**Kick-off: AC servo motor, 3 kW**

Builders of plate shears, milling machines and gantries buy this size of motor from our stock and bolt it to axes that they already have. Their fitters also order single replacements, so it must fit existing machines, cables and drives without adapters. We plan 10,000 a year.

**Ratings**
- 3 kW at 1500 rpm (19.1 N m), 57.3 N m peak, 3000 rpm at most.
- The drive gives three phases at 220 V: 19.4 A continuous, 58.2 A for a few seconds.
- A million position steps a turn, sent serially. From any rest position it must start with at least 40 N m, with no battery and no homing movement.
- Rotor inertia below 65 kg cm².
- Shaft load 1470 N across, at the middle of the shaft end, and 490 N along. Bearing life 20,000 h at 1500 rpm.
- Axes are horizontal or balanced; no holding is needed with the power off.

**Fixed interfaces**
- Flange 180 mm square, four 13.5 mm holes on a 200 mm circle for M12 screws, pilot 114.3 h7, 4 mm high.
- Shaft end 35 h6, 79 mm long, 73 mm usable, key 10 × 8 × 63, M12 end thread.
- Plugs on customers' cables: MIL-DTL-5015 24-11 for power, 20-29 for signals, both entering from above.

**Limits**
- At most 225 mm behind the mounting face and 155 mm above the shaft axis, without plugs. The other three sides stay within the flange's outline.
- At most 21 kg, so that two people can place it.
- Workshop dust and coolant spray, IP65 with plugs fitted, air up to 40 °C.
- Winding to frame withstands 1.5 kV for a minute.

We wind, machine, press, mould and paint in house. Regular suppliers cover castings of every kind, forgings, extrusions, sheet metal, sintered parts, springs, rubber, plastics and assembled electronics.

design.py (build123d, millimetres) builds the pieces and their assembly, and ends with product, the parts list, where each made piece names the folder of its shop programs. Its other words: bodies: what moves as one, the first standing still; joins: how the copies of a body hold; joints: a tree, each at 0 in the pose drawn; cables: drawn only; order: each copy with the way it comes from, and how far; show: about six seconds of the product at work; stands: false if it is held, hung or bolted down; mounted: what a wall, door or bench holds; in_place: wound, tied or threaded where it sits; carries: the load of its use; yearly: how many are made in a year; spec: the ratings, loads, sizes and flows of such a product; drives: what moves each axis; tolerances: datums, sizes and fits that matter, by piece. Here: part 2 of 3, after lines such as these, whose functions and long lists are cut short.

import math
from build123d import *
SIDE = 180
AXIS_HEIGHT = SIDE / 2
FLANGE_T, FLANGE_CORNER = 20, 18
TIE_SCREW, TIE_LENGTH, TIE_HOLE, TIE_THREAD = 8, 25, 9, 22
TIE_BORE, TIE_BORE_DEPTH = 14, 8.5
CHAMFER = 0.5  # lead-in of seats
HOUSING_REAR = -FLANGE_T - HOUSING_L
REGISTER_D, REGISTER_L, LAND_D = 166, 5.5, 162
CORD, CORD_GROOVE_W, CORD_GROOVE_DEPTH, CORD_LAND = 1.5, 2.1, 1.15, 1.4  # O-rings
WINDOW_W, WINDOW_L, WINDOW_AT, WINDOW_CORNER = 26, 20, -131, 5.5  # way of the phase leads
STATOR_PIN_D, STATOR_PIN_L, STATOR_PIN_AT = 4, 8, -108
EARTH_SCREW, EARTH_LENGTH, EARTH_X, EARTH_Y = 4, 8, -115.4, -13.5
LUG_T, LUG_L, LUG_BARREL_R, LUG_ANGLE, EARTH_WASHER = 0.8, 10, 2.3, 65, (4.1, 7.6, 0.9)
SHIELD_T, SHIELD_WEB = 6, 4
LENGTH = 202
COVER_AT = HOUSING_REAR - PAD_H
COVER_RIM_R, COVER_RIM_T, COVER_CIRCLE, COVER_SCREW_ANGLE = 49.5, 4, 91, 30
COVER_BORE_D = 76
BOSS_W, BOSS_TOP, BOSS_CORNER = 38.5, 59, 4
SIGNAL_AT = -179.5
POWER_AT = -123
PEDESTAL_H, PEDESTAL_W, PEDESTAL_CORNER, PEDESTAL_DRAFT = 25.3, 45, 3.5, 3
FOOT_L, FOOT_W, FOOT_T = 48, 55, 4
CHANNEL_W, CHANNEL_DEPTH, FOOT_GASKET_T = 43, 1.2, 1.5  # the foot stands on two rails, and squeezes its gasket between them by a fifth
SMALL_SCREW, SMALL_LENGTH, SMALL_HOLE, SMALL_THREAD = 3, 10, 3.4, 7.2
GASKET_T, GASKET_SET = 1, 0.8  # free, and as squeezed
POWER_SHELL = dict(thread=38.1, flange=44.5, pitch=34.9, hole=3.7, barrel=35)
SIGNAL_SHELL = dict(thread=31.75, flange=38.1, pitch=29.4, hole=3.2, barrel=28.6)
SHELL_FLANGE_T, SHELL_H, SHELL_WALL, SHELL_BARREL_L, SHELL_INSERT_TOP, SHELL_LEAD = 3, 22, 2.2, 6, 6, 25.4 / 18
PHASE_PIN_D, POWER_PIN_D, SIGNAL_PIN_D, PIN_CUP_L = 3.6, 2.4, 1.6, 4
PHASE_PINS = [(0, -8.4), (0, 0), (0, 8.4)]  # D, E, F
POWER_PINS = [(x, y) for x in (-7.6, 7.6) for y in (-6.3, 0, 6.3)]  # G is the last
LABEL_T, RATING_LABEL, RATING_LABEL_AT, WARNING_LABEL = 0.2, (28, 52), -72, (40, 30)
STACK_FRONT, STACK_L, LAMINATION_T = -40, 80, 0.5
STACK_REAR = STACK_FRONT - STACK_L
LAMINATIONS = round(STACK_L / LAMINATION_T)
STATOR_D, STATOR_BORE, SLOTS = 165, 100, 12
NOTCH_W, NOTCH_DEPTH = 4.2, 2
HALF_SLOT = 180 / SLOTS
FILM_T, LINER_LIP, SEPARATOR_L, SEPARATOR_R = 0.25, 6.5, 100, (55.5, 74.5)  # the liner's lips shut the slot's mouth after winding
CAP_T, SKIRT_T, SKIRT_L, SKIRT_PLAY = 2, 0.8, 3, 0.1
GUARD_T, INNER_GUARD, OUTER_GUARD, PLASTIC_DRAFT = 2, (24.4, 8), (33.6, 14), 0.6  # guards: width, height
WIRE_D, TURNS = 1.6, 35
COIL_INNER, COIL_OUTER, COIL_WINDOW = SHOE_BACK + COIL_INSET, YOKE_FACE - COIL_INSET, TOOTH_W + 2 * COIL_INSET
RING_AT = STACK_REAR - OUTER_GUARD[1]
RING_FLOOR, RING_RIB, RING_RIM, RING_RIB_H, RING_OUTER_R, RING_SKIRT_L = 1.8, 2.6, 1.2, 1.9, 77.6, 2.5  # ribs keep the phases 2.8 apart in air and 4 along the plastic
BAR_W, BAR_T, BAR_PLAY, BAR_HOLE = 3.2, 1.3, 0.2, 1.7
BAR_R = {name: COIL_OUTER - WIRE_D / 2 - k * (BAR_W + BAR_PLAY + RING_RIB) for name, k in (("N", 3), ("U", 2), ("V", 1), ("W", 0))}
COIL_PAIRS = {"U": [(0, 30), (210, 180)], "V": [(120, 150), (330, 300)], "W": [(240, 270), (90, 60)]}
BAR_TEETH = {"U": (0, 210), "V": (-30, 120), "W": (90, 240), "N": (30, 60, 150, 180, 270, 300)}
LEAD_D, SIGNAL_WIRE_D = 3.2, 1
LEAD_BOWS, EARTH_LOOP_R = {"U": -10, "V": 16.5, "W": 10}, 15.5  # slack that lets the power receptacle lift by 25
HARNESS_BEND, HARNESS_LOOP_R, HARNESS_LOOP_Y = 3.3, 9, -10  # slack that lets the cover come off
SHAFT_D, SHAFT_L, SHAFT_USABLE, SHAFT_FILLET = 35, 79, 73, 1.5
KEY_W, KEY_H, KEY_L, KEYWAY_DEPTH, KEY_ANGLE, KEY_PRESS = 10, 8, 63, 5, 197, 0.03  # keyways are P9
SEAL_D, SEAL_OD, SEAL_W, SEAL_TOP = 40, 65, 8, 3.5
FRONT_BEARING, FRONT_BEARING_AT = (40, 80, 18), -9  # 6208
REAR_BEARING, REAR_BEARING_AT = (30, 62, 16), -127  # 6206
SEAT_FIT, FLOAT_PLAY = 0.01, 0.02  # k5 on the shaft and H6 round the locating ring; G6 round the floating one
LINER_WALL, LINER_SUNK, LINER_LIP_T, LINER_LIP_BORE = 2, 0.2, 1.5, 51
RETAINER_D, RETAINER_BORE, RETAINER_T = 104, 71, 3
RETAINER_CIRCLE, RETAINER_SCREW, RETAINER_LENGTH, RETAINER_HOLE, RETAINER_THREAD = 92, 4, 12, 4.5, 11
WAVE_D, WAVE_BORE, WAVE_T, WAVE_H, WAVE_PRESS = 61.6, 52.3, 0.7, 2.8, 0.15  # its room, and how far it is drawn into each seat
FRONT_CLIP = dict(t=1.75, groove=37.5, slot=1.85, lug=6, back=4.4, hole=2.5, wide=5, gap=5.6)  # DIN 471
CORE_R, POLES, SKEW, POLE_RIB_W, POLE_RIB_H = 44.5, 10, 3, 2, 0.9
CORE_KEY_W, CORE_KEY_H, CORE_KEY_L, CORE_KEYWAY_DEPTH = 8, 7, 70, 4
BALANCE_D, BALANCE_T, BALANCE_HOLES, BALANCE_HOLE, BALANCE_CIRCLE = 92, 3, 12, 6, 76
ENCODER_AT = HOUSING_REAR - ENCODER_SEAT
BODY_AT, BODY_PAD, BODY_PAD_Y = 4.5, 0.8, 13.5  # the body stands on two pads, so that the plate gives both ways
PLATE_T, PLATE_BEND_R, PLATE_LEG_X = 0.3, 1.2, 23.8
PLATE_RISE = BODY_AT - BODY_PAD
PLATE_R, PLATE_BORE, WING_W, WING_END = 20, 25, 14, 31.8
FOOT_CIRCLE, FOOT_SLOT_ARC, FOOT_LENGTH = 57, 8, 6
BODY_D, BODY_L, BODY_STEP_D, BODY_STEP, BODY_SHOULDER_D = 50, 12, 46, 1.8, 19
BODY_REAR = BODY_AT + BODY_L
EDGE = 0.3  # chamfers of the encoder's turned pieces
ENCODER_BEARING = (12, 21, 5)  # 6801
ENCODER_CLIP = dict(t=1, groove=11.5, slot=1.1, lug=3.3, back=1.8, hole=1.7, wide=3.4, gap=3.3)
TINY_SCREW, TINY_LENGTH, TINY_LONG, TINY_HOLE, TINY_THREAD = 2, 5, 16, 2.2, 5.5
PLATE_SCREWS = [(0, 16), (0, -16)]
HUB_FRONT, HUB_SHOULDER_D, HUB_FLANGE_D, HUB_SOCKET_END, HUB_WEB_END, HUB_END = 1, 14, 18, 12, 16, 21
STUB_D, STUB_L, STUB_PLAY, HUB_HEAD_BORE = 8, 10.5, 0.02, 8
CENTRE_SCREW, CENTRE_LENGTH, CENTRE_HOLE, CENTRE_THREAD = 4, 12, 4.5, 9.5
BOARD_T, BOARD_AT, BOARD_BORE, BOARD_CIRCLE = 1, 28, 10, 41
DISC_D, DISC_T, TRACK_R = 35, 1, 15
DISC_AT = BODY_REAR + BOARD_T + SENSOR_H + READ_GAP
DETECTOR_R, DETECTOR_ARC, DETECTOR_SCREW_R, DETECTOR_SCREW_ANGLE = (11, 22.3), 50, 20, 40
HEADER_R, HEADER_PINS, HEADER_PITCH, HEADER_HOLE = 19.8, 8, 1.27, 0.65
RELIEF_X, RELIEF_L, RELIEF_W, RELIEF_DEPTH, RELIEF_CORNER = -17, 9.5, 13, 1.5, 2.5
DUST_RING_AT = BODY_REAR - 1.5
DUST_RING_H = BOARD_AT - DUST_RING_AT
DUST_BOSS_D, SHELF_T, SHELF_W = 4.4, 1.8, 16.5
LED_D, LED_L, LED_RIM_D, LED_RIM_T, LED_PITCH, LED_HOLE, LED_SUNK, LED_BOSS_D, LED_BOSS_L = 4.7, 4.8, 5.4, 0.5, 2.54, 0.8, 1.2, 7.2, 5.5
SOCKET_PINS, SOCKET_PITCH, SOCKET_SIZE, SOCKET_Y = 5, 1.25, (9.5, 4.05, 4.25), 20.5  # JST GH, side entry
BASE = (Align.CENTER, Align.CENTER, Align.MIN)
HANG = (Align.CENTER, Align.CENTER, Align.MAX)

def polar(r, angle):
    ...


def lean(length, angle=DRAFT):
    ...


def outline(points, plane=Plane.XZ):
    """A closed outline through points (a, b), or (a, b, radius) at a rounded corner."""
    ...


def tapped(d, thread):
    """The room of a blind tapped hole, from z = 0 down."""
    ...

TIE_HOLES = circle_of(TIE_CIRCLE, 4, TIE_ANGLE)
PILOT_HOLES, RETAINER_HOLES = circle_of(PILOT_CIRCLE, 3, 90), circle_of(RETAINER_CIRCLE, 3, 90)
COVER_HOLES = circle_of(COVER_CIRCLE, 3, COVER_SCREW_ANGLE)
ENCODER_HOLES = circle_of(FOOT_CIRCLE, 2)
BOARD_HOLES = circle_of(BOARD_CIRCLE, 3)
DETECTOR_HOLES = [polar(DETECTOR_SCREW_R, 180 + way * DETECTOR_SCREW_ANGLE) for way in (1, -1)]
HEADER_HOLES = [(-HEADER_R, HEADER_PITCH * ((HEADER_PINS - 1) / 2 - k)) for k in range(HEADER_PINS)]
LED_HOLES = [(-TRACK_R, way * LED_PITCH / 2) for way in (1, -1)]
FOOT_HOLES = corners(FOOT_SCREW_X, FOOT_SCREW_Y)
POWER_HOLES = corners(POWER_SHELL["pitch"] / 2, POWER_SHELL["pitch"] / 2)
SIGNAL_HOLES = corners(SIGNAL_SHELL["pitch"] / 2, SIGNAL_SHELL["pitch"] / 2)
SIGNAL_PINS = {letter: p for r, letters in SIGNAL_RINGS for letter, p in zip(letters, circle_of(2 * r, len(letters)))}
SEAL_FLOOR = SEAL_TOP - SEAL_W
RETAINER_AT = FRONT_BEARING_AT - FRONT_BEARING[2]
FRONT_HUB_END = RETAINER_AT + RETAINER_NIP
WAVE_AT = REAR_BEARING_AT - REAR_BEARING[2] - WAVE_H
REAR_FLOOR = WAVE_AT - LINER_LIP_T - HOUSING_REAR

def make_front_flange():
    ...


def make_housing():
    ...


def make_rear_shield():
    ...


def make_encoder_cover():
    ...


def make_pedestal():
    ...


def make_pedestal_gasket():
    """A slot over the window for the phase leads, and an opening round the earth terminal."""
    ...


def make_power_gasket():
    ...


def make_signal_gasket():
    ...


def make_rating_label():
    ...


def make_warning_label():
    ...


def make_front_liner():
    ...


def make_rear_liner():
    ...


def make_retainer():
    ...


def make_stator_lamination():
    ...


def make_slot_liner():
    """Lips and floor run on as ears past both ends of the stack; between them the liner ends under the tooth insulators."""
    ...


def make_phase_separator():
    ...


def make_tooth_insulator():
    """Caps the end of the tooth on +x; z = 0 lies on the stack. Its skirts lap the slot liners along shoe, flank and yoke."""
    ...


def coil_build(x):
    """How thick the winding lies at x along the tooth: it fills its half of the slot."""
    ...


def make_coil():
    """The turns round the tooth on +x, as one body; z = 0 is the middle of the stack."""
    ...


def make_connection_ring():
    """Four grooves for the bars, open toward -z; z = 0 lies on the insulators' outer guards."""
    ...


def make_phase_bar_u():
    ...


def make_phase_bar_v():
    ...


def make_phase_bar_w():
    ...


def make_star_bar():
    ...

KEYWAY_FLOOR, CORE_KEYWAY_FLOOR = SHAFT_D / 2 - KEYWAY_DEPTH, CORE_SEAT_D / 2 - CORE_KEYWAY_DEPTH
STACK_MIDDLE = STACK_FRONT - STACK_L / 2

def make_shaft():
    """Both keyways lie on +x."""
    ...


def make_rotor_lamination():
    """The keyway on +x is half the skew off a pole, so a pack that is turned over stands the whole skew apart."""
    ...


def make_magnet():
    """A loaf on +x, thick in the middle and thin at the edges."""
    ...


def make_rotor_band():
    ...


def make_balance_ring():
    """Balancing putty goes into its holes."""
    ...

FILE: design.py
# ================================================================ Encoder

def make_spring_plate():
    """A ring under the encoder's body with two cranked wings; z = 0 is the underside of the feet."""
    t, r, top = PLATE_T, PLATE_BEND_R, PLATE_RISE
    inner, outer = PLATE_LEG_X - t / 2, PLATE_LEG_X + t / 2
    wing = [(WING_END + 1, t), (outer, t, r), (outer, top, r + t)], [(inner, top - t, r), (inner, 0, r + t), (WING_END + 1, 0)]
    mirrored = lambda points: [(-p[0], *p[1:]) for p in reversed(points)]
    with BuildPart() as plate:
        extrude(outline([*wing[0], *mirrored(wing[0]), *mirrored(wing[1]), *wing[1]]), PLATE_R + 1, both=True)
        with BuildSketch():
            Rectangle(2 * WING_END + 2, WING_W)
            Circle(WING_END, mode=Mode.INTERSECT)
            Circle(PLATE_R)
            Circle(PLATE_BORE / 2, mode=Mode.SUBTRACT)
            with Locations(*PLATE_SCREWS):
                Circle(TINY_HOLE / 2, mode=Mode.SUBTRACT)
            for angle in (0, 180):
                with BuildLine(mode=Mode.PRIVATE) as middle:
                    CenterArc((0, 0), FOOT_CIRCLE / 2, angle - FOOT_SLOT_ARC / 2, FOOT_SLOT_ARC)
                SlotArc(middle.edge(), SMALL_HOLE, mode=Mode.SUBTRACT)
        extrude(amount=top, mode=Mode.INTERSECT)
    return plate.part


BODY_SEAT_R = (ENCODER_BEARING[1] + FLOAT_PLAY) / 2


def make_encoder_body():
    seat, width, step = BODY_SEAT_R, ENCODER_BEARING[2], BODY_L - BODY_STEP
    with BuildPart() as body:
        revolve(outline([(seat + EDGE, 0), (seat + EDGE, -BODY_PAD), (BODY_D / 2 - EDGE, -BODY_PAD), (BODY_D / 2, EDGE - BODY_PAD), (BODY_D / 2, step), (BODY_STEP_D / 2, step), (BODY_STEP_D / 2, BODY_L - EDGE), (BODY_STEP_D / 2 - EDGE, BODY_L),
                         (seat + EDGE, BODY_L), (seat, BODY_L - EDGE), (seat, BODY_L - width), (BODY_SHOULDER_D / 2, BODY_L - width), (BODY_SHOULDER_D / 2, width), (seat, width), (seat, EDGE)]), Axis.Z)
        Box(2 * BODY_D, 2 * BODY_PAD_Y, BODY_PAD, align=HANG, mode=Mode.SUBTRACT)
        with BuildSketch(Plane.XY.offset(BODY_L)):
            with Locations((RELIEF_X, 0)):
                RectangleRounded(RELIEF_L, RELIEF_W, RELIEF_CORNER)  # room under the detector board's joints
        extrude(amount=-RELIEF_DEPTH, mode=Mode.SUBTRACT)
        with Locations(*[(x, y, BODY_L) for x, y in BOARD_HOLES + DETECTOR_HOLES], *[Pos(x, y, -BODY_PAD) * Rot(180, 0, 0) for x, y in PLATE_SCREWS]):
            add(tapped(TINY_SCREW, TINY_THREAD), mode=Mode.SUBTRACT)
    return body.part


HUB_R, HUB_PILOT_R = (ENCODER_BEARING[0] - FLOAT_PLAY) / 2, ENCODER_BEARING[0] / 2 - FLOAT_PLAY
HUB_GROOVE = BODY_AT - ENCODER_CLIP["slot"]


def make_encoder_hub():
    """The encoder's hollow shaft: a socket for the motor's stub, two bearing seats and a flange for the disc."""
    r, groove, socket = HUB_R, ENCODER_CLIP["groove"] / 2, STUB_D / 2
    with BuildPart() as hub:
        revolve(outline([(socket + CHAMFER, HUB_FRONT), (r - EDGE, HUB_FRONT), (r, HUB_FRONT + EDGE), (r, HUB_GROOVE), (groove, HUB_GROOVE), (groove, BODY_AT), (r, BODY_AT),
                         (r, BODY_REAR), (HUB_SHOULDER_D / 2, BODY_REAR), (HUB_SHOULDER_D / 2, BODY_REAR + 1), (HUB_FLANGE_D / 2, BODY_REAR + 1), (HUB_FLANGE_D / 2, DISC_AT),
                         (HUB_PILOT_R, DISC_AT), (HUB_PILOT_R, HUB_END - EDGE), (HUB_PILOT_R - EDGE, HUB_END), (HUB_HEAD_BORE / 2, HUB_END), (HUB_HEAD_BORE / 2, HUB_WEB_END),
                         (CENTRE_HOLE / 2, HUB_WEB_END), (CENTRE_HOLE / 2, HUB_SOCKET_END), (socket, HUB_SOCKET_END), (socket, HUB_FRONT + CHAMFER)]), Axis.Z)
    return hub.part


def make_code_disc():
    """Five tracks pass over the one sensor: the lines in the middle, index and U outside them, V and W inside."""
    with BuildPart() as disc:
        Cylinder(DISC_D / 2, DISC_T, align=BASE)
        Hole(ENCODER_BEARING[0] / 2)
    return disc.part


def make_dust_ring():
    """Shuts the disc in, carries the main board, and holds the lamp over the track on -x."""
    h, inner, slope = DUST_RING_H, BODY_STEP_D / 2 + 0.08, lean(DUST_RING_H, PLASTIC_DRAFT)
    top = Plane.XY.offset(h)
    with BuildPart() as ring:
        with BuildSketch(top):
            with Locations((-(inner + TRACK_R - LED_BOSS_D / 2) / 2 - 0.2, 0)):
                RectangleRounded(inner - TRACK_R + LED_BOSS_D / 2 + 0.4, SHELF_W, 1)
            with Locations((-HEADER_R - 0.9, 0)):
                RectangleRounded(4, HEADER_PINS * HEADER_PITCH + 1.6, 0.6, mode=Mode.SUBTRACT)
        extrude(amount=-SHELF_T)
        revolve(outline([(inner, 0), (BODY_D / 2 - slope, 0), (BODY_D / 2, h), (inner - slope, h)]), Axis.Z)
        with BuildSketch(top):
            with PolarLocations(BOARD_CIRCLE / 2 + 0.8, 3):
                SlotOverall(DUST_BOSS_D + 1.6, DUST_BOSS_D)
        extrude(amount=BODY_REAR - BOARD_AT, taper=PLASTIC_DRAFT)
        with Locations(top):
            with Locations(*BOARD_HOLES):
                Cone(TINY_HOLE / 2, TINY_HOLE / 2 + slope, h, align=HANG, mode=Mode.SUBTRACT)
            with Locations((-TRACK_R, 0)):
                Cone(LED_BOSS_D / 2 - 0.15, LED_BOSS_D / 2 - 0.05, LED_BOSS_L, align=HANG)
                Cone(LED_D / 2 + 0.02, LED_D / 2 + 0.08, LED_BOSS_L, align=HANG, mode=Mode.SUBTRACT)
                Cylinder(LED_RIM_D / 2 + 0.1, LED_SUNK, align=HANG, mode=Mode.SUBTRACT)
    return ring.part


def make_main_board():
    with BuildPart() as board:
        Cylinder(BODY_D / 2, BOARD_T, align=BASE)
        Hole(BOARD_BORE / 2)
        for places, d in ((BOARD_HOLES, TINY_HOLE), (HEADER_HOLES, HEADER_HOLE), (LED_HOLES, LED_HOLE)):
            with Locations(*places):
                Hole(d / 2)
    return board.part


def make_detector_board():
    with BuildPart() as board:
        revolve(outline([(r, z) for r, z in ((DETECTOR_R[0], 0), (DETECTOR_R[1], 0), (DETECTOR_R[1], BOARD_T), (DETECTOR_R[0], BOARD_T))], Plane.XZ.rotated((0, 0, 180 - DETECTOR_ARC))), Axis.Z, 2 * DETECTOR_ARC)
        for places, d in ((DETECTOR_HOLES, TINY_HOLE), (HEADER_HOLES, HEADER_HOLE)):
            with Locations(*places):
                Hole(d / 2)
    return board.part


# ================================================================ Bought parts

def cap_screw(d, length):
    """ISO 4762."""
    head, key = {3: (5.5, 2.5), 4: (7, 3), 8: (13, 6)}[d]
    with BuildPart() as screw:
        revolve(outline([(0, -length), (d / 2 - 0.1 * d, -length), (d / 2, 0.1 * d - length), (d / 2, 0), (head / 2, 0), (head / 2, 0.9 * d), (head / 2 - 0.1 * d, d), (0, d)]), Axis.Z)
        with BuildSketch(Plane.XY.offset(d)):
            RegularPolygon(key / 2, 6, major_radius=False)
        extrude(amount=-0.55 * d, mode=Mode.SUBTRACT)
    return screw.part


def pan_screw(d, length):
    """ISO 7045."""
    head, high = {2: (4, 1.6), 3: (5.6, 2.4), 4: (8, 3.1)}[d]
    with BuildPart() as screw:
        revolve(outline([(0, -length), (d / 2 - 0.1 * d, -length), (d / 2, 0.1 * d - length), (d / 2, 0), (head / 2, 0), (head / 2, high, 0.5 * high), (0, high)]), Axis.Z)
        with BuildSketch(Plane.XY.offset(high)):
            Rectangle(0.52 * head, 0.12 * head)
            Rectangle(0.12 * head, 0.52 * head)
        extrude(amount=-0.6 * high, mode=Mode.SUBTRACT)
    return screw.part


def inner_ring(size):
    bore, outside, width = size
    with BuildPart() as ring:
        Cylinder(bore / 2 + 0.14 * (outside - bore), width, align=BASE)
        Hole(bore / 2)
        chamfer(ring.edges().filter_by(GeomType.CIRCLE).group_by(SortBy.RADIUS)[0], 0.055 * width)
        with Locations((0, 0, width / 2)):
            Torus((bore + outside) / 4, 0.155 * (outside - bore) + 0.03, mode=Mode.SUBTRACT)  # the raceway
    return ring.part


def outer_ring(size):
    """With the balls and both seals, which lie a little below its faces."""
    bore, outside, width = size
    seal, race, r, sunk, edge = bore / 2 + 0.14 * (outside - bore) + 0.05, outside / 2 - 0.125 * (outside - bore), outside / 2, 0.04 * width, 0.055 * width
    with BuildPart() as ring:
        revolve(outline([(seal, sunk), (race, sunk), (race, 0), (r - edge, 0), (r, edge), (r, width - edge), (r - edge, width), (race, width), (race, width - sunk), (seal, width - sunk)]), Axis.Z)
        with Locations((0, 0, width / 2)):
            Torus((bore + outside) / 4, 0.155 * (outside - bore))  # the row of balls
    return ring.part


def circlip(t, groove, slot, lug, back, hole, wide, gap):
    """DIN 471, as it sits in its groove."""
    inner, across = groove / 2, (gap + wide) / 2
    with BuildPart() as ring:
        with BuildSketch():
            with Locations((0, 0.2 * back)):
                Circle(inner + 0.8 * back)
            with Locations((-across, -0.6 * inner), (across, -0.6 * inner)):
                Rectangle(wide, inner + lug, align=(Align.CENTER, Align.MAX))
            Circle(inner + lug, mode=Mode.INTERSECT)
            Circle(inner, mode=Mode.SUBTRACT)
            Rectangle(gap, inner + 2 * lug, align=(Align.CENTER, Align.MAX), mode=Mode.SUBTRACT)
            down = math.sqrt((inner + lug - hole) ** 2 - across**2)
            with Locations((-across, -down), (across, -down)):
                Circle(hole / 2, mode=Mode.SUBTRACT)
        extrude(amount=t)
    return ring.part


def make_oil_seal():
    """DIN 3760 AS, its open side and garter spring toward +z."""
    r, rim, w = SEAL_D / 2, SEAL_OD / 2, SEAL_W
    with BuildPart() as seal:
        revolve(outline([(rim - 0.7, 0), (rim + 0.1, 0.8), (rim + 0.1, w - 0.6), (rim - 0.4, w), (rim - 2.4, w), (rim - 2.8, 2.2, 1), (r + 2.6, 2.2, 0.6), (r + 2.6, w - 3.6), (r + 4.4, w - 3.6, 0.8), (r + 4.4, w - 1.8, 0.8),
                         (r + 3, w - 1.8), (r + 3, w - 0.6), (r + 1.4, w - 0.6), (r - 0.3, w - 2.4), (r + 1.3, 2.2), (r - 0.1, 0.6), (r - 0.1, 0.2), (r + 1.6, 0)]), Axis.Z)
    return seal.part


def o_ring(bore_d):
    """As it lies against a bore of that diameter."""
    with BuildPart() as ring:
        Torus((bore_d - CORD) / 2, CORD / 2)
    return ring.part


def make_wave_washer():
    wave = (WAVE_H - WAVE_T) / 2 + WAVE_PRESS
    rim = lambda d: Edge.make_spline([(*polar(d / 2, a), wave + wave * math.cos(math.radians(3 * a))) for a in range(0, 360, 10)], periodic=True)
    with BuildPart() as washer:
        extrude(Face.make_surface_from_curves(rim(WAVE_BORE), rim(WAVE_D)), amount=WAVE_T, dir=(0, 0, 1))
    return washer.part


def make_drive_key():
    """DIN 6885 AB: square at z = 0, round at the other end; it lies on x = 0."""
    with BuildPart() as key:
        with BuildSketch(Plane.YZ):
            SlotOverall(2 * KEY_L, KEY_W, rotation=90)
        extrude(amount=KEY_H)
        chamfer(key.faces().sort_by(Axis.X)[-1].edges(), 0.4)
        split(bisect_by=Plane.XY, keep=Keep.BOTTOM)
    return key.part


def make_core_key():
    with BuildPart() as key:
        with BuildSketch(Plane.YZ):
            SlotOverall(CORE_KEY_L, CORE_KEY_W, rotation=90)
        extrude(amount=CORE_KEY_H)
        chamfer(key.faces().sort_by(Axis.X)[-1].edges(), 0.3)
    return key.part


def make_stator_pin():
    with BuildPart() as pin:
        Cylinder(STATOR_PIN_D / 2, STATOR_PIN_L, align=BASE)
        chamfer(pin.edges().filter_by(GeomType.CIRCLE), 0.4)
    return pin.part


def receptacle(shell, pins):
    """Shell and insert; z = 0 is the flange's underside. pins: (x, y, d)."""
    r, mouth, rear = shell["thread"] / 2, shell["thread"] / 2 - SHELL_WALL, shell["barrel"] / 2
    turns = [SHELL_FLANGE_T + 2 + k * SHELL_LEAD for k in range(10)]
    thread = [p for z in turns for p in ((r - 0.7, z), (r, z + 0.4 * SHELL_LEAD), (r, z + 0.6 * SHELL_LEAD))]
    with BuildPart() as socket:
        with BuildSketch():
            RectangleRounded(shell["flange"], shell["flange"], 3.5)
            with GridLocations(shell["pitch"], shell["pitch"], 2, 2):
                Circle(shell["hole"] / 2, mode=Mode.SUBTRACT)
        extrude(amount=SHELL_FLANGE_T)
        revolve(outline([(0, -SHELL_BARREL_L), (rear, -SHELL_BARREL_L), (rear, 1), (r - 0.7, 1), *thread, (r - 0.7, turns[-1] + SHELL_LEAD), (r - 0.7, SHELL_H, 0.6), (mouth, SHELL_H), (mouth, SHELL_INSERT_TOP), (0, SHELL_INSERT_TOP)]), Axis.Z)
        with Locations((mouth, 0, SHELL_INSERT_TOP)):
            Box(2.4, 2.4, SHELL_H - SHELL_INSERT_TOP - 2, align=BASE)  # the polarising key
        for x, y, d in pins:
            with Locations((x, y)):
                Hole(d / 2)
    return socket.part


def contact(d, sunk):
    """A pin, held in the insert between its solder cup and a barb; its tip is sunk below the shell's mouth."""
    end = -SHELL_BARREL_L - PIN_CUP_L
    with BuildPart() as pin:
        revolve(outline([(0, end), (d / 2 + 0.3, end), (d / 2 + 0.3, -SHELL_BARREL_L), (d / 2, -SHELL_BARREL_L), (d / 2, SHELL_INSERT_TOP), (d / 2 + 0.3, SHELL_INSERT_TOP),
                         (d / 2, SHELL_INSERT_TOP + 0.8), (d / 2, SHELL_H - sunk, 0.4 * d), (0, SHELL_H - sunk)]), Axis.Z)
    return pin.part


def make_earth_terminal():
    """A ring tongue whose crimp barrel points along +x."""
    with BuildPart() as lug:
        with BuildSketch():
            Circle(4)
            Rectangle(7, 2 * LUG_BARREL_R, align=(Align.MIN, Align.CENTER))
            Circle(2.15, mode=Mode.SUBTRACT)
        extrude(amount=LUG_T)
        with Locations((LUG_L - 2.5, 0, LUG_BARREL_R)):
            Cylinder(LUG_BARREL_R, 5, rotation=(0, 90, 0))
    return lug.part


def make_earth_washer():
    """DIN 127 B, pressed flat."""
    bore, outside, t = EARTH_WASHER
    with BuildPart() as washer:
        Cylinder(outside / 2, t, align=BASE)
        Hole(bore / 2)
        with Locations(Pos(outside / 2, 0, t / 2) * Rot(30, 0, 0)):
            Box(outside, 0.3, 4 * t, mode=Mode.SUBTRACT)
    return washer.part


def make_encoder_lamp():
    """TO-46 can with its lens toward -z; z = 0 is the underside of its rim."""
    with BuildPart() as lamp:
        revolve(outline([(0, -LED_L), (LED_D / 2, -LED_L, 1.6), (LED_D / 2, 0), (LED_RIM_D / 2, 0), (LED_RIM_D / 2, LED_RIM_T), (0, LED_RIM_T)]), Axis.Z)
        with GridLocations(0, LED_PITCH, 1, 2):
            Cylinder(0.25, LED_SUNK + BOARD_T + 1, align=BASE)
    return lamp.part


def make_board_header():
    """Stacks the two boards; z = 0 lies on the detector board."""
    span = BOARD_AT - BODY_REAR - BOARD_T
    with BuildPart() as header:
        with Locations((0, 0, 0), (0, 0, span - 1)):
            Box(2, HEADER_PINS * HEADER_PITCH, 1, align=BASE)
        with Locations((0, 0, -BOARD_T - 0.5)), GridLocations(0, HEADER_PITCH, 1, HEADER_PINS):
            Box(0.4, 0.4, span + 2 * BOARD_T + 1.5, align=BASE)
    return header.part


PLUG_SIZE = (SOCKET_SIZE[0] - 2, 5.7, 2.9)


def make_harness_socket():
    """Its mouth is at y = 0 and faces +y."""
    with BuildPart() as socket:
        Box(*SOCKET_SIZE, align=(Align.CENTER, Align.MAX, Align.MIN))
        with Locations((0, 0, 0.6)):
            Box(PLUG_SIZE[0] + 0.1, 3.3, PLUG_SIZE[2] + 0.1, align=(Align.CENTER, Align.MAX, Align.MIN), mode=Mode.SUBTRACT)
    return socket.part


def make_harness_plug():
    with BuildPart() as plug:
        with Locations((0, -3.3, 0.6)):
            Box(*PLUG_SIZE, align=(Align.CENTER, Align.MIN, Align.MIN))
    return plug.part


# ================================================================ Places

MOTOR = Plane((0, 0, AXIS_HEIGHT), x_dir=(0, 1, 0), z_dir=(1, 0, 0)).location
ROTOR = MOTOR * Rot(0, 0, KEY_ANGLE)
ENCODER = MOTOR * Pos(0, 0, ENCODER_AT) * Rot(0, 180, 0)
OVER = Rot(180, 0, 0)
PEDESTAL = Pos(POWER_AT, 0, SIDE)
EARTH = Pos(EARTH_X, EARTH_Y, SIDE) * Rot(0, 0, LUG_ANGLE)
POWER = PEDESTAL * Pos(0, 0, PEDESTAL_H + GASKET_SET)
SIGNAL = Pos(SIGNAL_AT, 0, AXIS_HEIGHT + BOSS_TOP + GASKET_SET)
UNDER = Pos(0, 0, -(GASKET_T + GASKET_SET) / 2)
SOCKET = ENCODER * Pos(0, SOCKET_Y + SOCKET_SIZE[1] / 2, BOARD_AT + BOARD_T)
CORD_AT = CORD_LAND + CORD_GROOVE_W / 2
TEETH = [360 * k / SLOTS for k in range(SLOTS)]
PHASE_GAPS = [3 * HALF_SLOT + 720 * k / SLOTS for k in range(SLOTS // 2)]
BAR_AT = RING_AT - RING_FLOOR - BAR_T
PACK = LAMINATIONS // 2

if __name__ == "__main__":
    stator_lamination, rotor_lamination = make_stator_lamination(), make_rotor_lamination()
    liner, separator, insulator, coil = make_slot_liner(), make_phase_separator(), make_tooth_insulator(), make_coil()
    magnet, balance_ring, body_ring = make_magnet(), make_balance_ring(), o_ring(REGISTER_D)
    tie_screw, small_screw = cap_screw(TIE_SCREW, TIE_LENGTH), cap_screw(SMALL_SCREW, SMALL_LENGTH)
    retainer_screw, foot_screw = cap_screw(RETAINER_SCREW, RETAINER_LENGTH), pan_screw(SMALL_SCREW, FOOT_LENGTH)
    tiny_screw, board_screw = pan_screw(TINY_SCREW, TINY_LENGTH), pan_screw(TINY_SCREW, TINY_LONG)
    phase_pin, power_pin, signal_pin = contact(PHASE_PIN_D, 1.5), contact(POWER_PIN_D, 1.5), contact(SIGNAL_PIN_D, 5)
    small_inner, small_outer = inner_ring(ENCODER_BEARING), outer_ring(ENCODER_BEARING)
    assembly = Compound(children=[
        MOTOR * Pos(0, 0, HOUSING_REAR) * make_housing(),  # Housing-1
        MOTOR * make_front_flange(),  # Front flange-1
        MOTOR * Pos(0, 0, HOUSING_REAR) * make_rear_shield(),  # Rear shield-1
        MOTOR * Pos(0, 0, COVER_AT) * make_encoder_cover(),  # Encoder cover-1

        *[MOTOR * Pos(x, y, -TIE_BORE_DEPTH) * tie_screw for x, y in TIE_HOLES],  # Frame screw, thread lock
        *[MOTOR * Pos(x, y, HOUSING_REAR - SHIELD_T) * OVER * tie_screw for x, y in TIE_HOLES],  # Frame screw, thread lock
        *[MOTOR * Pos(0, 0, z) * body_ring for z in (-FLANGE_T - CORD_AT, HOUSING_REAR + CORD_AT)],  # Frame O-ring
        MOTOR * Pos(0, 0, COVER_AT - CORD_AT) * o_ring(COVER_BORE_D),  # Cover O-ring-1
        *[MOTOR * Pos(x, y, COVER_AT - COVER_RIM_T) * OVER * small_screw for x, y in COVER_HOLES],  # Cover screw, thread lock
        Pos(RATING_LABEL_AT, 0, SIDE) * make_rating_label(),  # Rating label-1
        MOTOR * Pos(0, 0, -LENGTH - LABEL_T) * make_warning_label(),  # Warning label-1

        PEDESTAL * Pos(0, 0, (CHANNEL_DEPTH - FOOT_GASKET_T) / 2) * make_pedestal_gasket(),  # Pedestal gasket-1
        PEDESTAL * make_pedestal(),  # Pedestal-1
        *[PEDESTAL * Pos(x, y, FOOT_T) * small_screw for x, y in FOOT_HOLES],  # Pedestal screw, thread lock
        POWER * UNDER * make_power_gasket(),  # Power gasket-1
        POWER * receptacle(POWER_SHELL, [(*p, PHASE_PIN_D) for p in PHASE_PINS] + [(*p, POWER_PIN_D) for p in POWER_PINS]),  # Power receptacle-1
        *[POWER * Pos(x, y) * phase_pin for x, y in PHASE_PINS],  # Phase pin
        *[POWER * Pos(x, y) * power_pin for x, y in POWER_PINS],  # Power pin
        SIGNAL * UNDER * make_signal_gasket(),  # Signal gasket-1
        SIGNAL * receptacle(SIGNAL_SHELL, [(*p, SIGNAL_PIN_D) for p in SIGNAL_PINS.values()]),  # Signal receptacle-1
        *[SIGNAL * Pos(x, y) * signal_pin for x, y in SIGNAL_PINS.values()],  # Signal pin
        *[POWER * Pos(x, y, SHELL_FLANGE_T) * small_screw for x, y in POWER_HOLES],  # Receptacle screw, thread lock
        *[SIGNAL * Pos(x, y, SHELL_FLANGE_T) * small_screw for x, y in SIGNAL_HOLES],  # Receptacle screw, thread lock
        EARTH * make_earth_terminal(),  # Earth terminal-1
        EARTH * Pos(0, 0, LUG_T) * make_earth_washer(),  # Earth washer-1
        EARTH * Pos(0, 0, LUG_T + EARTH_WASHER[2]) * pan_screw(EARTH_SCREW, EARTH_LENGTH),  # Earth screw-1

        Pos(STATOR_PIN_AT, 0, AXIS_HEIGHT + STATOR_D / 2 - NOTCH_DEPTH + 0.2) * make_stator_pin(),  # Stator pin-1
        *[MOTOR * Pos(0, 0, STACK_FRONT - (k + 1) * LAMINATION_T) * stator_lamination for k in range(LAMINATIONS)],  # Stator lamination
        *[MOTOR * Rot(0, 0, a + HALF_SLOT) * Pos(0, 0, STACK_REAR) * liner for a in TEETH],  # Slot liner
        *[MOTOR * Rot(0, 0, a) * Pos(0, 0, STACK_FRONT) * insulator for a in TEETH],  # Tooth insulator
        *[MOTOR * Rot(0, 0, a) * Pos(0, 0, STACK_REAR) * OVER * insulator for a in TEETH],  # Tooth insulator
        *[MOTOR * Rot(0, 0, a) * Pos(0, 0, STACK_MIDDLE) * coil for a in TEETH],  # Stator coil
        *[MOTOR * Rot(0, 0, a) * Pos(sum(SEPARATOR_R) / 2, FILM_T / 2, STACK_MIDDLE) * Rot(90, 0, 0) * separator for a in PHASE_GAPS],  # Phase separator
        MOTOR * Pos(0, 0, RING_AT) * make_connection_ring(),  # Connection ring-1
        MOTOR * Pos(0, 0, BAR_AT) * make_phase_bar_u(),  # Phase bar U-1
        MOTOR * Pos(0, 0, BAR_AT) * make_phase_bar_v(),  # Phase bar V-1
        MOTOR * Pos(0, 0, BAR_AT) * make_phase_bar_w(),  # Phase bar W-1
        MOTOR * Pos(0, 0, BAR_AT) * make_star_bar(),  # Star bar-1

        ROTOR * make_shaft(),  # Shaft-1
        ROTOR * Pos(KEYWAY_FLOOR, 0, SHAFT_L) * make_drive_key(),  # Drive key-1
        ROTOR * Pos(CORE_KEYWAY_FLOOR, 0, STACK_MIDDLE) * make_core_key(),  # Core key-1
        *[ROTOR * Pos(0, 0, STACK_FRONT - (k + 1) * LAMINATION_T) * rotor_lamination for k in range(PACK)],  # Rotor lamination
        *[ROTOR * Pos(0, 0, STACK_MIDDLE - k * LAMINATION_T) * OVER * rotor_lamination for k in range(PACK)],  # Rotor lamination
        *[ROTOR * Rot(0, 0, 360 * k / POLES + SKEW / 2) * Pos(0, 0, STACK_MIDDLE) * magnet for k in range(POLES)],  # Rotor magnet
        *[ROTOR * Rot(0, 0, 360 * k / POLES - SKEW / 2) * Pos(0, 0, STACK_REAR) * magnet for k in range(POLES)],  # Rotor magnet
        ROTOR * Pos(0, 0, STACK_REAR) * make_rotor_band(),  # Rotor band-1
        *[ROTOR * Pos(0, 0, z) * balance_ring for z in (STACK_FRONT, STACK_REAR - BALANCE_T)],  # Balance ring

        MOTOR * Pos(0, 0, SEAL_FLOOR) * make_oil_seal(),  # Oil seal-1
        MOTOR * Pos(0, 0, FRONT_HUB_END + LINER_SUNK) * make_front_liner(),  # Front liner-1
        MOTOR * Pos(0, 0, RETAINER_AT) * outer_ring(FRONT_BEARING),  # Front bearing outer ring-1
        ROTOR * Pos(0, 0, RETAINER_AT) * inner_ring(FRONT_BEARING),  # Front bearing inner ring-1
        ROTOR * Pos(0, 0, FRONT_BEARING_AT) * circlip(**FRONT_CLIP),  # Shaft circlip-1
        MOTOR * Pos(0, 0, RETAINER_AT - RETAINER_T) * make_retainer(),  # Bearing retainer-1
        *[MOTOR * Pos(x, y, RETAINER_AT - RETAINER_T) * OVER * retainer_screw for x, y in RETAINER_HOLES],  # Retainer screw, thread lock
        MOTOR * Pos(0, 0, HOUSING_REAR + REAR_FLOOR) * make_rear_liner(),  # Rear liner-1
        MOTOR * Pos(0, 0, WAVE_AT + WAVE_H) * outer_ring(REAR_BEARING),  # Rear bearing outer ring-1
        ROTOR * Pos(0, 0, WAVE_AT + WAVE_H) * inner_ring(REAR_BEARING),  # Rear bearing inner ring-1
        MOTOR * Pos(0, 0, WAVE_AT - WAVE_PRESS) * make_wave_washer(),  # Wave washer-1

        ENCODER * make_spring_plate(),  # Encoder spring plate-1
        *[ENCODER * Pos(x, y, PLATE_T) * foot_screw for x, y in ENCODER_HOLES],  # Spring plate screw, thread lock
        ENCODER * Pos(0, 0, BODY_AT) * make_encoder_body(),  # Encoder body-1
        *[ENCODER * Pos(x, y, PLATE_RISE - PLATE_T) * OVER * tiny_screw for x, y in PLATE_SCREWS],  # Encoder screw, thread lock
        *[ENCODER * Pos(x, y, BODY_REAR + BOARD_T) * tiny_screw for x, y in DETECTOR_HOLES],  # Encoder screw, thread lock
        *[ENCODER * Pos(0, 0, z) * small_outer for z in (BODY_AT, BODY_REAR - ENCODER_BEARING[2])],  # Encoder bearing outer ring
        *[ENCODER * Pos(0, 0, z) * small_inner for z in (BODY_AT, BODY_REAR - ENCODER_BEARING[2])],  # Encoder bearing inner ring
        ENCODER * make_encoder_hub(),  # Encoder hub-1
        ENCODER * Pos(0, 0, BODY_AT - ENCODER_CLIP["t"]) * circlip(**ENCODER_CLIP),  # Encoder circlip-1
        ENCODER * Pos(0, 0, HUB_WEB_END) * cap_screw(CENTRE_SCREW, CENTRE_LENGTH),  # Centre screw, thread lock-1
        ENCODER * Pos(0, 0, DISC_AT) * make_code_disc(),  # Encoder disc-1
        ENCODER * Pos(0, 0, BODY_REAR) * make_detector_board(),  # Detector board-1
        ENCODER * Pos(-HEADER_R, 0, BODY_REAR + BOARD_T) * make_board_header(),  # Board header-1
        ENCODER * Pos(0, 0, DUST_RING_AT) * make_dust_ring(),  # Dust ring-1
        ENCODER * Pos(-TRACK_R, 0, BOARD_AT - LED_SUNK) * make_encoder_lamp(),  # Encoder LED-1
        ENCODER * Pos(0, 0, BOARD_AT) * make_main_board(),  # Encoder board-1
        *[ENCODER * Pos(x, y, BOARD_AT + BOARD_T) * board_screw for x, y in BOARD_HOLES],  # Board screw, thread lock
        SOCKET * make_harness_socket(),  # Harness socket-1
        SOCKET * make_harness_plug(),  # Harness plug-1
    ])


# ================================================================ Product

def copies(name, last, first=1):
    return [f"{name}-{k}" for k in range(first, last + 1)]


def made(folder, material, finish, **more):
    return {"folder": folder, "material": material, "finish": finish, **more}


def bought(name, material, finish, grams, **more):
    return {"bought": name, "material": material, "finish": finish, "grams": grams, **more}


def put(names, way, travel):
    return {"put": [names] if isinstance(names, str) else names, "from": list(way), "travel": travel}


def fit(r, z, band, **more):
    return {"at": [-r, 0, z], "size": band, **more}


def way_point(place, at, direction):
    """A point of a cable on the frame, given in the coordinates of place."""
    start = (place * Pos(*at)).position
    heading = ((place * Pos(Vector(*at) + Vector(*direction))).position - start).normalized()
    return ["frame", [round(v, 2) for v in start], [round(v, 3) for v in heading]]


FRONT, REAR, UP = (1, 0, 0), (-1, 0, 0), (0, 0, 1)
BLACK = "#1c1c1f paint"
STATOR_STACK, ROTOR_STACK = copies("Stator lamination", LAMINATIONS), copies("Rotor lamination", LAMINATIONS)
COILS, MAGNETS = copies("Stator coil", SLOTS), copies("Rotor magnet", 2 * POLES)
BARS = ["Phase bar U-1", "Phase bar V-1", "Phase bar W-1", "Star bar-1"]
POWER_UNIT = ["Power receptacle-1", *copies("Phase pin", len(PHASE_PINS)), *copies("Power pin", len(POWER_PINS))]
SIGNAL_UNIT = ["Signal receptacle-1", *copies("Signal pin", len(SIGNAL_PINS))]
POWER_NAME = "box receptacle MS3102A24-11P, 9 pins, 500 V, 46 A on size 8"
SIGNAL_NAME = "box receptacle MS3102A20-29P, 17 pins"
FRONT_NAME, REAR_NAME = "ball bearing 6208-2RZ C3, 40 x 80 x 18", "ball bearing 6206-2RZ C3, 30 x 62 x 16"
CUP_END = -SHELL_BARREL_L - PIN_CUP_L
FRONT_BEARING_MIDDLE, REAR_BEARING_MIDDLE = FRONT_BEARING_AT - FRONT_BEARING[2] / 2, REAR_BEARING_AT - REAR_BEARING[2] / 2


def phase_lead(name, pin, colour):
    """From its bar in a bow behind the connection ring, then up through window and gasket to its solder cup."""
    across, bow = PHASE_PINS[pin][1], LEAD_BOWS[name]
    start, level = math.sqrt(BAR_R[name] ** 2 - (across + 2 * bow) ** 2), RING_AT - RING_FLOOR - RING_RIB_H - LEAD_D / 2
    return {"d": LEAD_D, "finish": colour + " plastic", "through": [
        way_point(MOTOR, (across + 2 * bow, start, BAR_AT - LEAD_D / 2), (0, -1, -0.1)),
        way_point(MOTOR, (across + bow, start - abs(bow), level), (-bow, 0, 0)),
        way_point(MOTOR, (across, start, level), (0, 1, 0)),
        way_point(MOTOR, (across, RING_OUTER_R - LEAD_D, level), (0, 1, 0)),
        way_point(PEDESTAL, (WINDOW_AT - POWER_AT, across, CHANNEL_DEPTH / 2), (1, 0, 1)),
        way_point(POWER, (*PHASE_PINS[pin], CUP_END), UP)]}


def earth_lead():
    """From its terminal once round the phase leads to pin G: the longest lead, and the last to pull tight."""
    (x, y), bend = POWER_PINS[-1], 3 * LEAD_D
    top = PEDESTAL_H + GASKET_SET + CUP_END - bend
    loop = [way_point(PEDESTAL, (*polar(EARTH_LOOP_R, angle), top - drop), (*polar(1, angle + 90), 0)) for angle, drop in ((60, 2), (120, 1.3), (180, 0.6))]
    return {"d": LEAD_D, "finish": "green plastic", "through": [
        way_point(EARTH, (LUG_L, 0, LUG_BARREL_R), (1, 0, 0)), *loop,
        way_point(PEDESTAL, (x - bend, y - 2 * bend, top), (1, 0, 0)), way_point(PEDESTAL, (x, y - bend, top), (0, 1, 0)), way_point(POWER, (x, y, CUP_END), UP)]}


def coil_tail(name, tooth):
    """From the rear end of a coil through the ring into its bar."""
    r = max(BAR_R[name], COIL_INNER + WIRE_D / 2)
    return {"d": WIRE_D, "finish": "copper", "through": [
        way_point(MOTOR, (*polar(r, tooth), STACK_REAR - CAP_T - coil_build(r)), (0, 0, -1)), way_point(MOTOR, (*polar(BAR_R[name], tooth), BAR_AT), (0, 0, -1))]}


def coil_link(first, second):
    """The wire that runs on from one coil of a pair to the other."""
    middle, way = (COIL_INNER + COIL_OUTER) / 2 - 4, math.copysign(1, second - first)
    level = STACK_FRONT + CAP_T + coil_build(middle) + WIRE_D / 2
    return {"d": WIRE_D, "finish": "copper", "through": [way_point(MOTOR, (*polar(middle, a), level), (*polar(way, a + 90), 0)) for a in (first, second)]}


def signal_wire(k, pin, colour):
    """From the plug on the encoder's board, in a loop behind the board, to a solder cup."""
    x, y, z = SOCKET_PITCH * (k - (SOCKET_PINS - 1) / 2), PLUG_SIZE[1] - 3.3, 2
    behind, low, r = z + 2 * HARNESS_BEND, HARNESS_LOOP_Y - SOCKET_Y, HARNESS_LOOP_R - x
    way = [((x, y, z), (0, 1, 0)), ((x, y + HARNESS_BEND, z + HARNESS_BEND), (0, 0, 1)), ((x, y, behind), (0, -1, 0)), ((x, low, behind), (0, -1, 0)),
           ((x + r, low - r, behind), (1, 0, 0)), ((x + 2 * r, low, behind), (0, 1, 0)), ((r, y + 2 * HARNESS_BEND, z), (-0.4, 1, -0.5))]
    return {"d": SIGNAL_WIRE_D, "finish": colour + " plastic", "through": [*[way_point(SOCKET, *point) for point in way], way_point(SIGNAL, (*SIGNAL_PINS[pin], CUP_END), UP)]}


product = {
    "name": "AC servo motor 3 kW, 180 mm flange",
    "yearly": 10000,
    "pieces": {
        "Housing": made("housing", "aluminium 6063-T6", BLACK),
        "Front flange": made("front_flange", "aluminium A356", "aluminium", inside=BLACK),  # only its face and fits are bare, rim and pilot recess are black too
        "Rear shield": made("rear_shield", "aluminium A380", BLACK),
        "Encoder cover": made("encoder_cover", "aluminium A380", BLACK),
        "Pedestal": made("pedestal", "aluminium A380", BLACK),
        "Pedestal gasket": made("pedestal_gasket", "rubber NBR", "black rubber"),
        "Power gasket": made("power_gasket", "rubber NBR", "black rubber"),
        "Signal gasket": made("signal_gasket", "rubber NBR", "black rubber"),
        "Rating label": made("rating_label", "PET", "#e2e2e8 plastic"),
        "Warning label": made("warning_label", "PET", "#e2e2e8 plastic"),
        "Front liner": made("front_liner", "steel C45", "bright steel"),
        "Rear liner": made("rear_liner", "steel C45", "bright steel"),
        "Bearing retainer": made("retainer", "mild steel S235", "zinc steel"),
        "Stator lamination": made("stator_lamination", "electrical steel M400-50A", "steel"),
        "Slot liner": made("slot_liner", "PET", "#efe9d2 plastic"),
        "Phase separator": made("phase_separator", "PET", "#efe9d2 plastic"),
        "Tooth insulator": made("tooth_insulator", "PBT-GF30 V0", "black plastic"),
        "Connection ring": made("connection_ring", "PBT-GF30 V0", "black plastic"),
        "Phase bar U": made("phase_bar_u", "copper", "copper"),
        "Phase bar V": made("phase_bar_v", "copper", "copper"),
        "Phase bar W": made("phase_bar_w", "copper", "copper"),
        "Star bar": made("star_bar", "copper", "copper"),
        "Shaft": made("shaft", "steel C45", "bright steel"),
        "Rotor lamination": made("rotor_lamination", "electrical steel M400-50A", "steel"),
        "Balance ring": made("balance_ring", "stainless steel 304", "stainless steel"),
        "Encoder spring plate": made("spring_plate", "stainless spring steel 301", "stainless steel"),
        "Encoder body": made("encoder_body", "aluminium 6061-T6", "aluminium"),
        "Encoder hub": made("encoder_hub", "stainless steel 303", "stainless steel"),
        "Dust ring": made("dust_ring", "PBT-GF30", "black plastic"),
        "Encoder board": made("main_board", "FR4", "green"),
        "Detector board": made("detector_board", "FR4", "green"),

        "Stator coil": bought(f"enamelled copper wire {WIRE_D}, grade 2, class 180, {TURNS} turns", "copper", "copper", 146),
        "Rotor magnet": bought("arc magnet NdFeB N45SH, 26 x 4.5 x 40, nickel plated", "neodymium", "nickel", 28),
        "Rotor band": bought("resin-impregnated glass banding tape 0.3 x 20", "glass fibre", "#d9cfa0 plastic", 14),
        "Drive key": bought("parallel key DIN6885 AB 10 x 8 x 63, steel C45", "steel C45", "bright steel", 39),
        "Core key": bought("parallel key DIN6885 A 8 x 7 x 70, steel C45", "steel C45", "bright steel", 30),
        "Front bearing outer ring": bought(FRONT_NAME, "bearing steel", "bright steel", 260),  # each outer ring is one body with its balls and seals
        "Front bearing inner ring": bought(FRONT_NAME, "bearing steel", "bright steel", 110),
        "Rear bearing outer ring": bought(REAR_NAME, "bearing steel", "bright steel", 140),
        "Rear bearing inner ring": bought(REAR_NAME, "bearing steel", "bright steel", 60),
        "Encoder bearing outer ring": {"bought": "BEARING 6801"},
        "Encoder bearing inner ring": {"bought": "BEARING 6801"},
        "Shaft circlip": bought("shaft circlip DIN 471 40 x 1.75, groove 37.5 x 1.85", "spring steel", "blackened spring steel", 6),
        "Encoder circlip": bought("shaft circlip DIN 471 12 x 1, groove 11.5 x 1.1", "spring steel", "blackened spring steel", 0.5),
        "Wave washer": bought("wave spring washer for bearing 6206, 61.6 x 52.3 x 0.7, 4.6 free, 120 N at 2.8", "spring steel", "bright steel", 4.6, flexible=True),
        "Oil seal": bought("rotary shaft seal 40 x 65 x 8, type AS, FKM", "rubber FKM", "#5e2e26 rubber", 34),
        "Frame O-ring": {"bought": "ORING 163x1.5"},
        "Cover O-ring": {"bought": "ORING 73x1.5"},
        "Stator pin": {"bought": "ISO2338 4x8"},
        "Frame screw, thread lock": {"bought": "ISO4762 M8x25", "finish": "blackened steel"},
        "Retainer screw, thread lock": {"bought": "ISO4762 M4x12", "finish": "blackened steel"},
        "Centre screw, thread lock": {"bought": "ISO4762 M4x12", "finish": "blackened steel"},
        "Cover screw, thread lock": {"bought": "ISO4762 M3x10", "finish": "blackened steel"},
        "Pedestal screw, thread lock": {"bought": "ISO4762 M3x10", "finish": "blackened steel"},
        "Receptacle screw, thread lock": {"bought": "ISO4762 M3x10", "finish": "blackened steel"},
        "Spring plate screw, thread lock": {"bought": "ISO7045 M3x6"},
        "Earth screw": {"bought": "ISO7045 M4x8"},
        "Earth washer": bought("spring lock washer M4, DIN 127 B, 4.1 x 7.6 x 0.9", "zinc steel", "zinc steel", 0.19),
        "Encoder screw, thread lock": {"bought": "ISO7045 M2x5"},
        "Board screw, thread lock": {"bought": "ISO7045 M2x16"},
        "Earth terminal": bought("bare ring terminal 4 mm2, M4", "tinned copper", "tin", 1.2),
        "Power receptacle": bought(POWER_NAME, "aluminium shell, neoprene insert", BLACK, 48),
        "Phase pin": bought(POWER_NAME, "copper alloy", "silver", 2.8),
        "Power pin": bought(POWER_NAME, "copper alloy", "silver", 1.3),
        "Signal receptacle": bought(SIGNAL_NAME, "aluminium shell, neoprene insert", BLACK, 34),
        "Signal pin": bought(SIGNAL_NAME, "copper alloy", "silver", 0.5),
        "Encoder disc": bought(f"chrome-on-glass code disc 35 x 12 x 1, 2048 lines, index, and commutation tracks U, V, W of {POLES // 2} cycles, 120 electrical degrees apart", "glass", "clear", 2.1),
        "Encoder LED": bought("infrared LED 850 nm, 1.5 V 20 mA, TO-46 with collimating lens", "metal can", "gold", 0.4),
        "Board header": bought(f"board-stacking pin header 1 x {HEADER_PINS}, pitch 1.27, 10.5 high", "brass pins in nylon", "gold", 0.27),
        "Harness socket": bought("JST GH socket SM05B-GHS-TB, 5 pins, 1 A", "nylon", "#efe9d2 plastic", 0.2),
        "Harness plug": bought("JST GH latching plug GHR-05V-S, 5 pins, 1 A", "nylon", "white plastic", 0.1),
    },
    "bodies": {
        "frame": ["Housing-1"],
        "rotor": ["Shaft-1", "Drive key-1", "Core key-1", *ROTOR_STACK, *MAGNETS, "Rotor band-1", *copies("Balance ring", 2), "Front bearing inner ring-1", "Rear bearing inner ring-1",
                  "Shaft circlip-1", "Encoder hub-1", *copies("Encoder bearing inner ring", 2), "Encoder circlip-1", "Encoder disc-1", "Centre screw, thread lock-1"],
    },
    "joints": [{"name": "shaft", "type": "hinge", "on": "frame", "moves": "rotor", "at": [0, 0, AXIS_HEIGHT], "axis": [1, 0, 0]}],
    # With the magnets at 80 C, 19.4 A gives 20.6 N m and 58.2 A gives 57.8; at 3000 rpm the cold motor makes 206 V between its leads.
    "drives": [{"joint": "shaft", "by": ["Stator coil-1", "Rotor magnet-1"], "rated": 19.1, "peak": 57.3, "speed": 18000, "brake": False}],
    "joins": [
        # Laminations are bonded by their varnish, and the rotor's two packs are pressed on.
        *[[a, b, "glue"] for stack in (STATOR_STACK, ROTOR_STACK[:PACK], ROTOR_STACK[PACK:]) for a, b in zip(stack, stack[1:])],
        *[[lamination, "Housing-1", "press"] for lamination in STATOR_STACK],
        *[[piece, "Shaft-1", "press"] for piece in ROTOR_STACK + copies("Balance ring", 2)],
        ["Stator pin-1", "Housing-1", "press"],
        # The impregnating resin bonds the winding and its insulation
        *[[f"Slot liner-{k}", f"Tooth insulator-{k}", "glue"] for k in range(1, SLOTS + 1)],
        *[[f"Tooth insulator-{k + end * SLOTS}", f"Stator coil-{k}", "glue"] for k in range(1, SLOTS + 1) for end in (0, 1)],
        *[[f"Tooth insulator-{k + end * SLOTS}", STATOR_STACK[-end], "glue"] for k in range(1, SLOTS + 1) for end in (0, 1)],
        *[[f"Phase separator-{k}", f"Stator coil-{2 * k}", "glue"] for k in range(1, SLOTS // 2 + 1)],
        *[["Connection ring-1", insulator_copy, "glue"] for insulator_copy in copies("Tooth insulator", 2 * SLOTS, SLOTS + 1)],
        *[[bar, "Connection ring-1", "glue"] for bar in BARS],
        *[[magnet_copy, ROTOR_STACK[PACK * (k // POLES) + PACK // 2], "glue"] for k, magnet_copy in enumerate(MAGNETS)],
        *[["Rotor band-1", magnet_copy, "glue"] for magnet_copy in MAGNETS],
        ["Drive key-1", "Shaft-1", "press"], ["Core key-1", "Shaft-1", "press"],
        ["Front bearing inner ring-1", "Shaft-1", "press"], ["Rear bearing inner ring-1", "Shaft-1", "press"],
        ["Front liner-1", "Front flange-1", "press"], ["Rear liner-1", "Rear shield-1", "press"], ["Oil seal-1", "Front flange-1", "press"],
        ["Shaft circlip-1", "Shaft-1", "snap"], ["Encoder circlip-1", "Encoder hub-1", "snap"],
        # The encoder's bearings are bonded under a light end load, which takes up their play
        *[[ring, "Encoder body-1", "glue"] for ring in copies("Encoder bearing outer ring", 2)],
        *[[ring, "Encoder hub-1", "glue"] for ring in copies("Encoder bearing inner ring", 2)],
        ["Encoder disc-1", "Encoder hub-1", "glue"],
        ["Board header-1", "Detector board-1", "solder"], ["Board header-1", "Encoder board-1", "solder"],
        ["Encoder LED-1", "Encoder board-1", "solder"], ["Harness socket-1", "Encoder board-1", "solder"],
        ["Harness plug-1", "Harness socket-1", "press"],  # it is held by a latch of its own
        ["Rating label-1", "Housing-1", "glue"], ["Warning label-1", "Encoder cover-1", "glue"],
    ],
    # Motor rail: three phases from the drive in its cabinet, 220 V, 19.4 A rated and 58.2 A for a few seconds, on pins D, E and F.
    #   Leads of 3.3 mm2, rated 180 C, reach the bars U, V and W; each bar feeds two pairs of coils, whose far ends meet on the star bar.
    # Earth: pin G, 3.3 mm2, to a screw of its own in the housing. Flange, shield, cover and pedestal meet on bare faces; their screws earth the receptacles.
    # Encoder rail: 5 V, 0.1 A from the drive on pins S and R, serial data on A and B, screen on L, by the harness to the encoder's board.
    #   That board makes 3.3 V for itself, the LED and, through the header, the detector board.
    #   Sine, cosine, index and the commutation signals U, V and W come up the header; at power-up the board sends the rotor's sector, one of six, on A and B.
    # There is no brake or fan; breaker, overload trip, stop button and contactor are in the cabinet, and cut the drive.
    "cables": [
        phase_lead("U", 0, "red"), phase_lead("V", 1, "white"), phase_lead("W", 2, "black"), earth_lead(),
        *[coil_tail(name, tooth) for name, teeth in BAR_TEETH.items() for tooth in teeth],
        *[coil_link(*pair) for pairs in COIL_PAIRS.values() for pair in pairs],
        *[signal_wire(k, pin, colour) for k, (pin, colour) in enumerate((("S", "red"), ("R", "black"), ("B", "purple"), ("A", "blue"), ("L", "grey")))],
    ],
    "order": [
        {"group": "stator", "steps": [
            {"put": STATOR_STACK[:1]}, *[put(lamination, REAR, 5) for lamination in STATOR_STACK[1:]],
            put(copies("Slot liner", SLOTS), REAR, STACK_L + 5),
            put(copies("Tooth insulator", SLOTS), FRONT, 10), put(copies("Tooth insulator", 2 * SLOTS, SLOTS + 1), REAR, 10),
            *[{"put": [coil_copy], "in_place": "wound"} for coil_copy in COILS],
            put(copies("Phase separator", SLOTS // 2), REAR, SEPARATOR_L + 10),
            put("Connection ring-1", REAR, 10), put(BARS, REAR, 10)]},
        *[{"group": name, "steps": [{"put": pack[:1]}, *[put(lamination, REAR, 5) for lamination in pack[1:]]]}
          for name, pack in (("front pack", ROTOR_STACK[:PACK]), ("rear pack", ROTOR_STACK[PACK:]))],
        {"group": "rotor", "steps": [
            {"put": ["Shaft-1"]}, put("Balance ring-1", REAR, 140), put("Core key-1", (0, *polar(1, KEY_ANGLE)), 15),
            put("@front pack", REAR, 135), put("@rear pack", REAR, 95), put("Balance ring-2", REAR, 55),
            *[put(magnet_copy, (0, *polar(1, KEY_ANGLE + 360 * k / POLES + SKEW * (0.5 - k // POLES))), 15) for k, magnet_copy in enumerate(MAGNETS)],
            {"put": ["Rotor band-1"], "in_place": "wound"},
            put(["Rear bearing inner ring-1", "Rear bearing outer ring-1"], REAR, 50)]},
        {"group": "front end", "steps": [
            {"put": ["Front flange-1"]}, put("Front liner-1", REAR, 25), put(["Front bearing inner ring-1", "Front bearing outer ring-1"], REAR, 25),
            put("Bearing retainer-1", REAR, 10), put(copies("Retainer screw, thread lock", 3), REAR, 20), put("Frame O-ring-1", REAR, 15),
            put("@rotor", REAR, 120), put("Shaft circlip-1", FRONT, 95), put("Oil seal-1", FRONT, 90)]},
        {"group": "rear end", "steps": [
            {"put": ["Rear shield-1"]}, put("Rear liner-1", FRONT, 30), put("Wave washer-1", FRONT, 30), put("Frame O-ring-2", FRONT, 30), put("Cover O-ring-1", REAR, 30)]},
        {"group": "detector", "steps": [{"put": ["Detector board-1"]}, put("Board header-1", REAR, 10)]},
        {"group": "disc", "steps": [{"put": ["Encoder hub-1"]}, put("Encoder disc-1", REAR, 10)]},
        {"group": "main board", "steps": [{"put": ["Encoder board-1"]}, put("Harness socket-1", REAR, 10)]},
        {"group": "encoder", "steps": [
            {"put": ["Encoder body-1"]}, put(["Encoder bearing inner ring-1", "Encoder bearing outer ring-1"], FRONT, 10), put(["Encoder bearing inner ring-2", "Encoder bearing outer ring-2"], REAR, 10),
            put("@detector", REAR, 10), put(copies("Encoder screw, thread lock", 4, 3), REAR, 20), put("@disc", REAR, 35), put("Encoder circlip-1", FRONT, 10),
            put("Dust ring-1", REAR, 25), put("Encoder LED-1", REAR, 15), put("@main board", REAR, 10), put(copies("Board screw, thread lock", 3), REAR, 25),
            put("Encoder spring plate-1", FRONT, 10), put(copies("Encoder screw, thread lock", 2), FRONT, 15)]},
        {"group": "cover", "steps": [
            {"put": ["Encoder cover-1"]}, put("Signal gasket-1", UP, 10), put(SIGNAL_UNIT, UP, 20), put(copies("Receptacle screw, thread lock", 8, 5), UP, 30)]},
        {"put": ["Housing-1"]}, put("Stator pin-1", UP, 15), put("@stator", REAR, 130),
        put("@front end", FRONT, 160), put(copies("Frame screw, thread lock", 4), FRONT, 45),
        put("@rear end", REAR, 55), put(copies("Frame screw, thread lock", 8, 5), REAR, 45),
        put("Earth terminal-1", UP, 10), put("Earth washer-1", UP, 10), put("Earth screw-1", UP, 15),
        put("Pedestal gasket-1", UP, 10), put("Pedestal-1", UP, 20), put(copies("Pedestal screw, thread lock", 4), UP, 35),
        put("Power gasket-1", UP, 10), put(POWER_UNIT, UP, 20), put(copies("Receptacle screw, thread lock", 4), UP, 30),
        # The plug hangs on the cover's harness, and goes in with the cover held beside it
        put("@encoder", REAR, 30), put("Centre screw, thread lock-1", REAR, 35), put(copies("Spring plate screw, thread lock", 2), REAR, 40), put("Harness plug-1", UP, 10),
        put("@cover", REAR, 45), put(copies("Cover screw, thread lock", 3), REAR, 55),
        put("Drive key-1", (0, *polar(1, KEY_ANGLE)), 15), put("Rating label-1", UP, 10), put("Warning label-1", REAR, 10),
    ],

    "show": [{"move": {"shaft": 90}, "seconds": 0.6}, {"move": {"shaft": 180}, "seconds": 0.6}, {"move": {"shaft": 270}, "seconds": 0.6},
             {"move": {"shaft": 1440}, "seconds": 2.4}, {"move": {"shaft": 0}, "seconds": 2.2}],
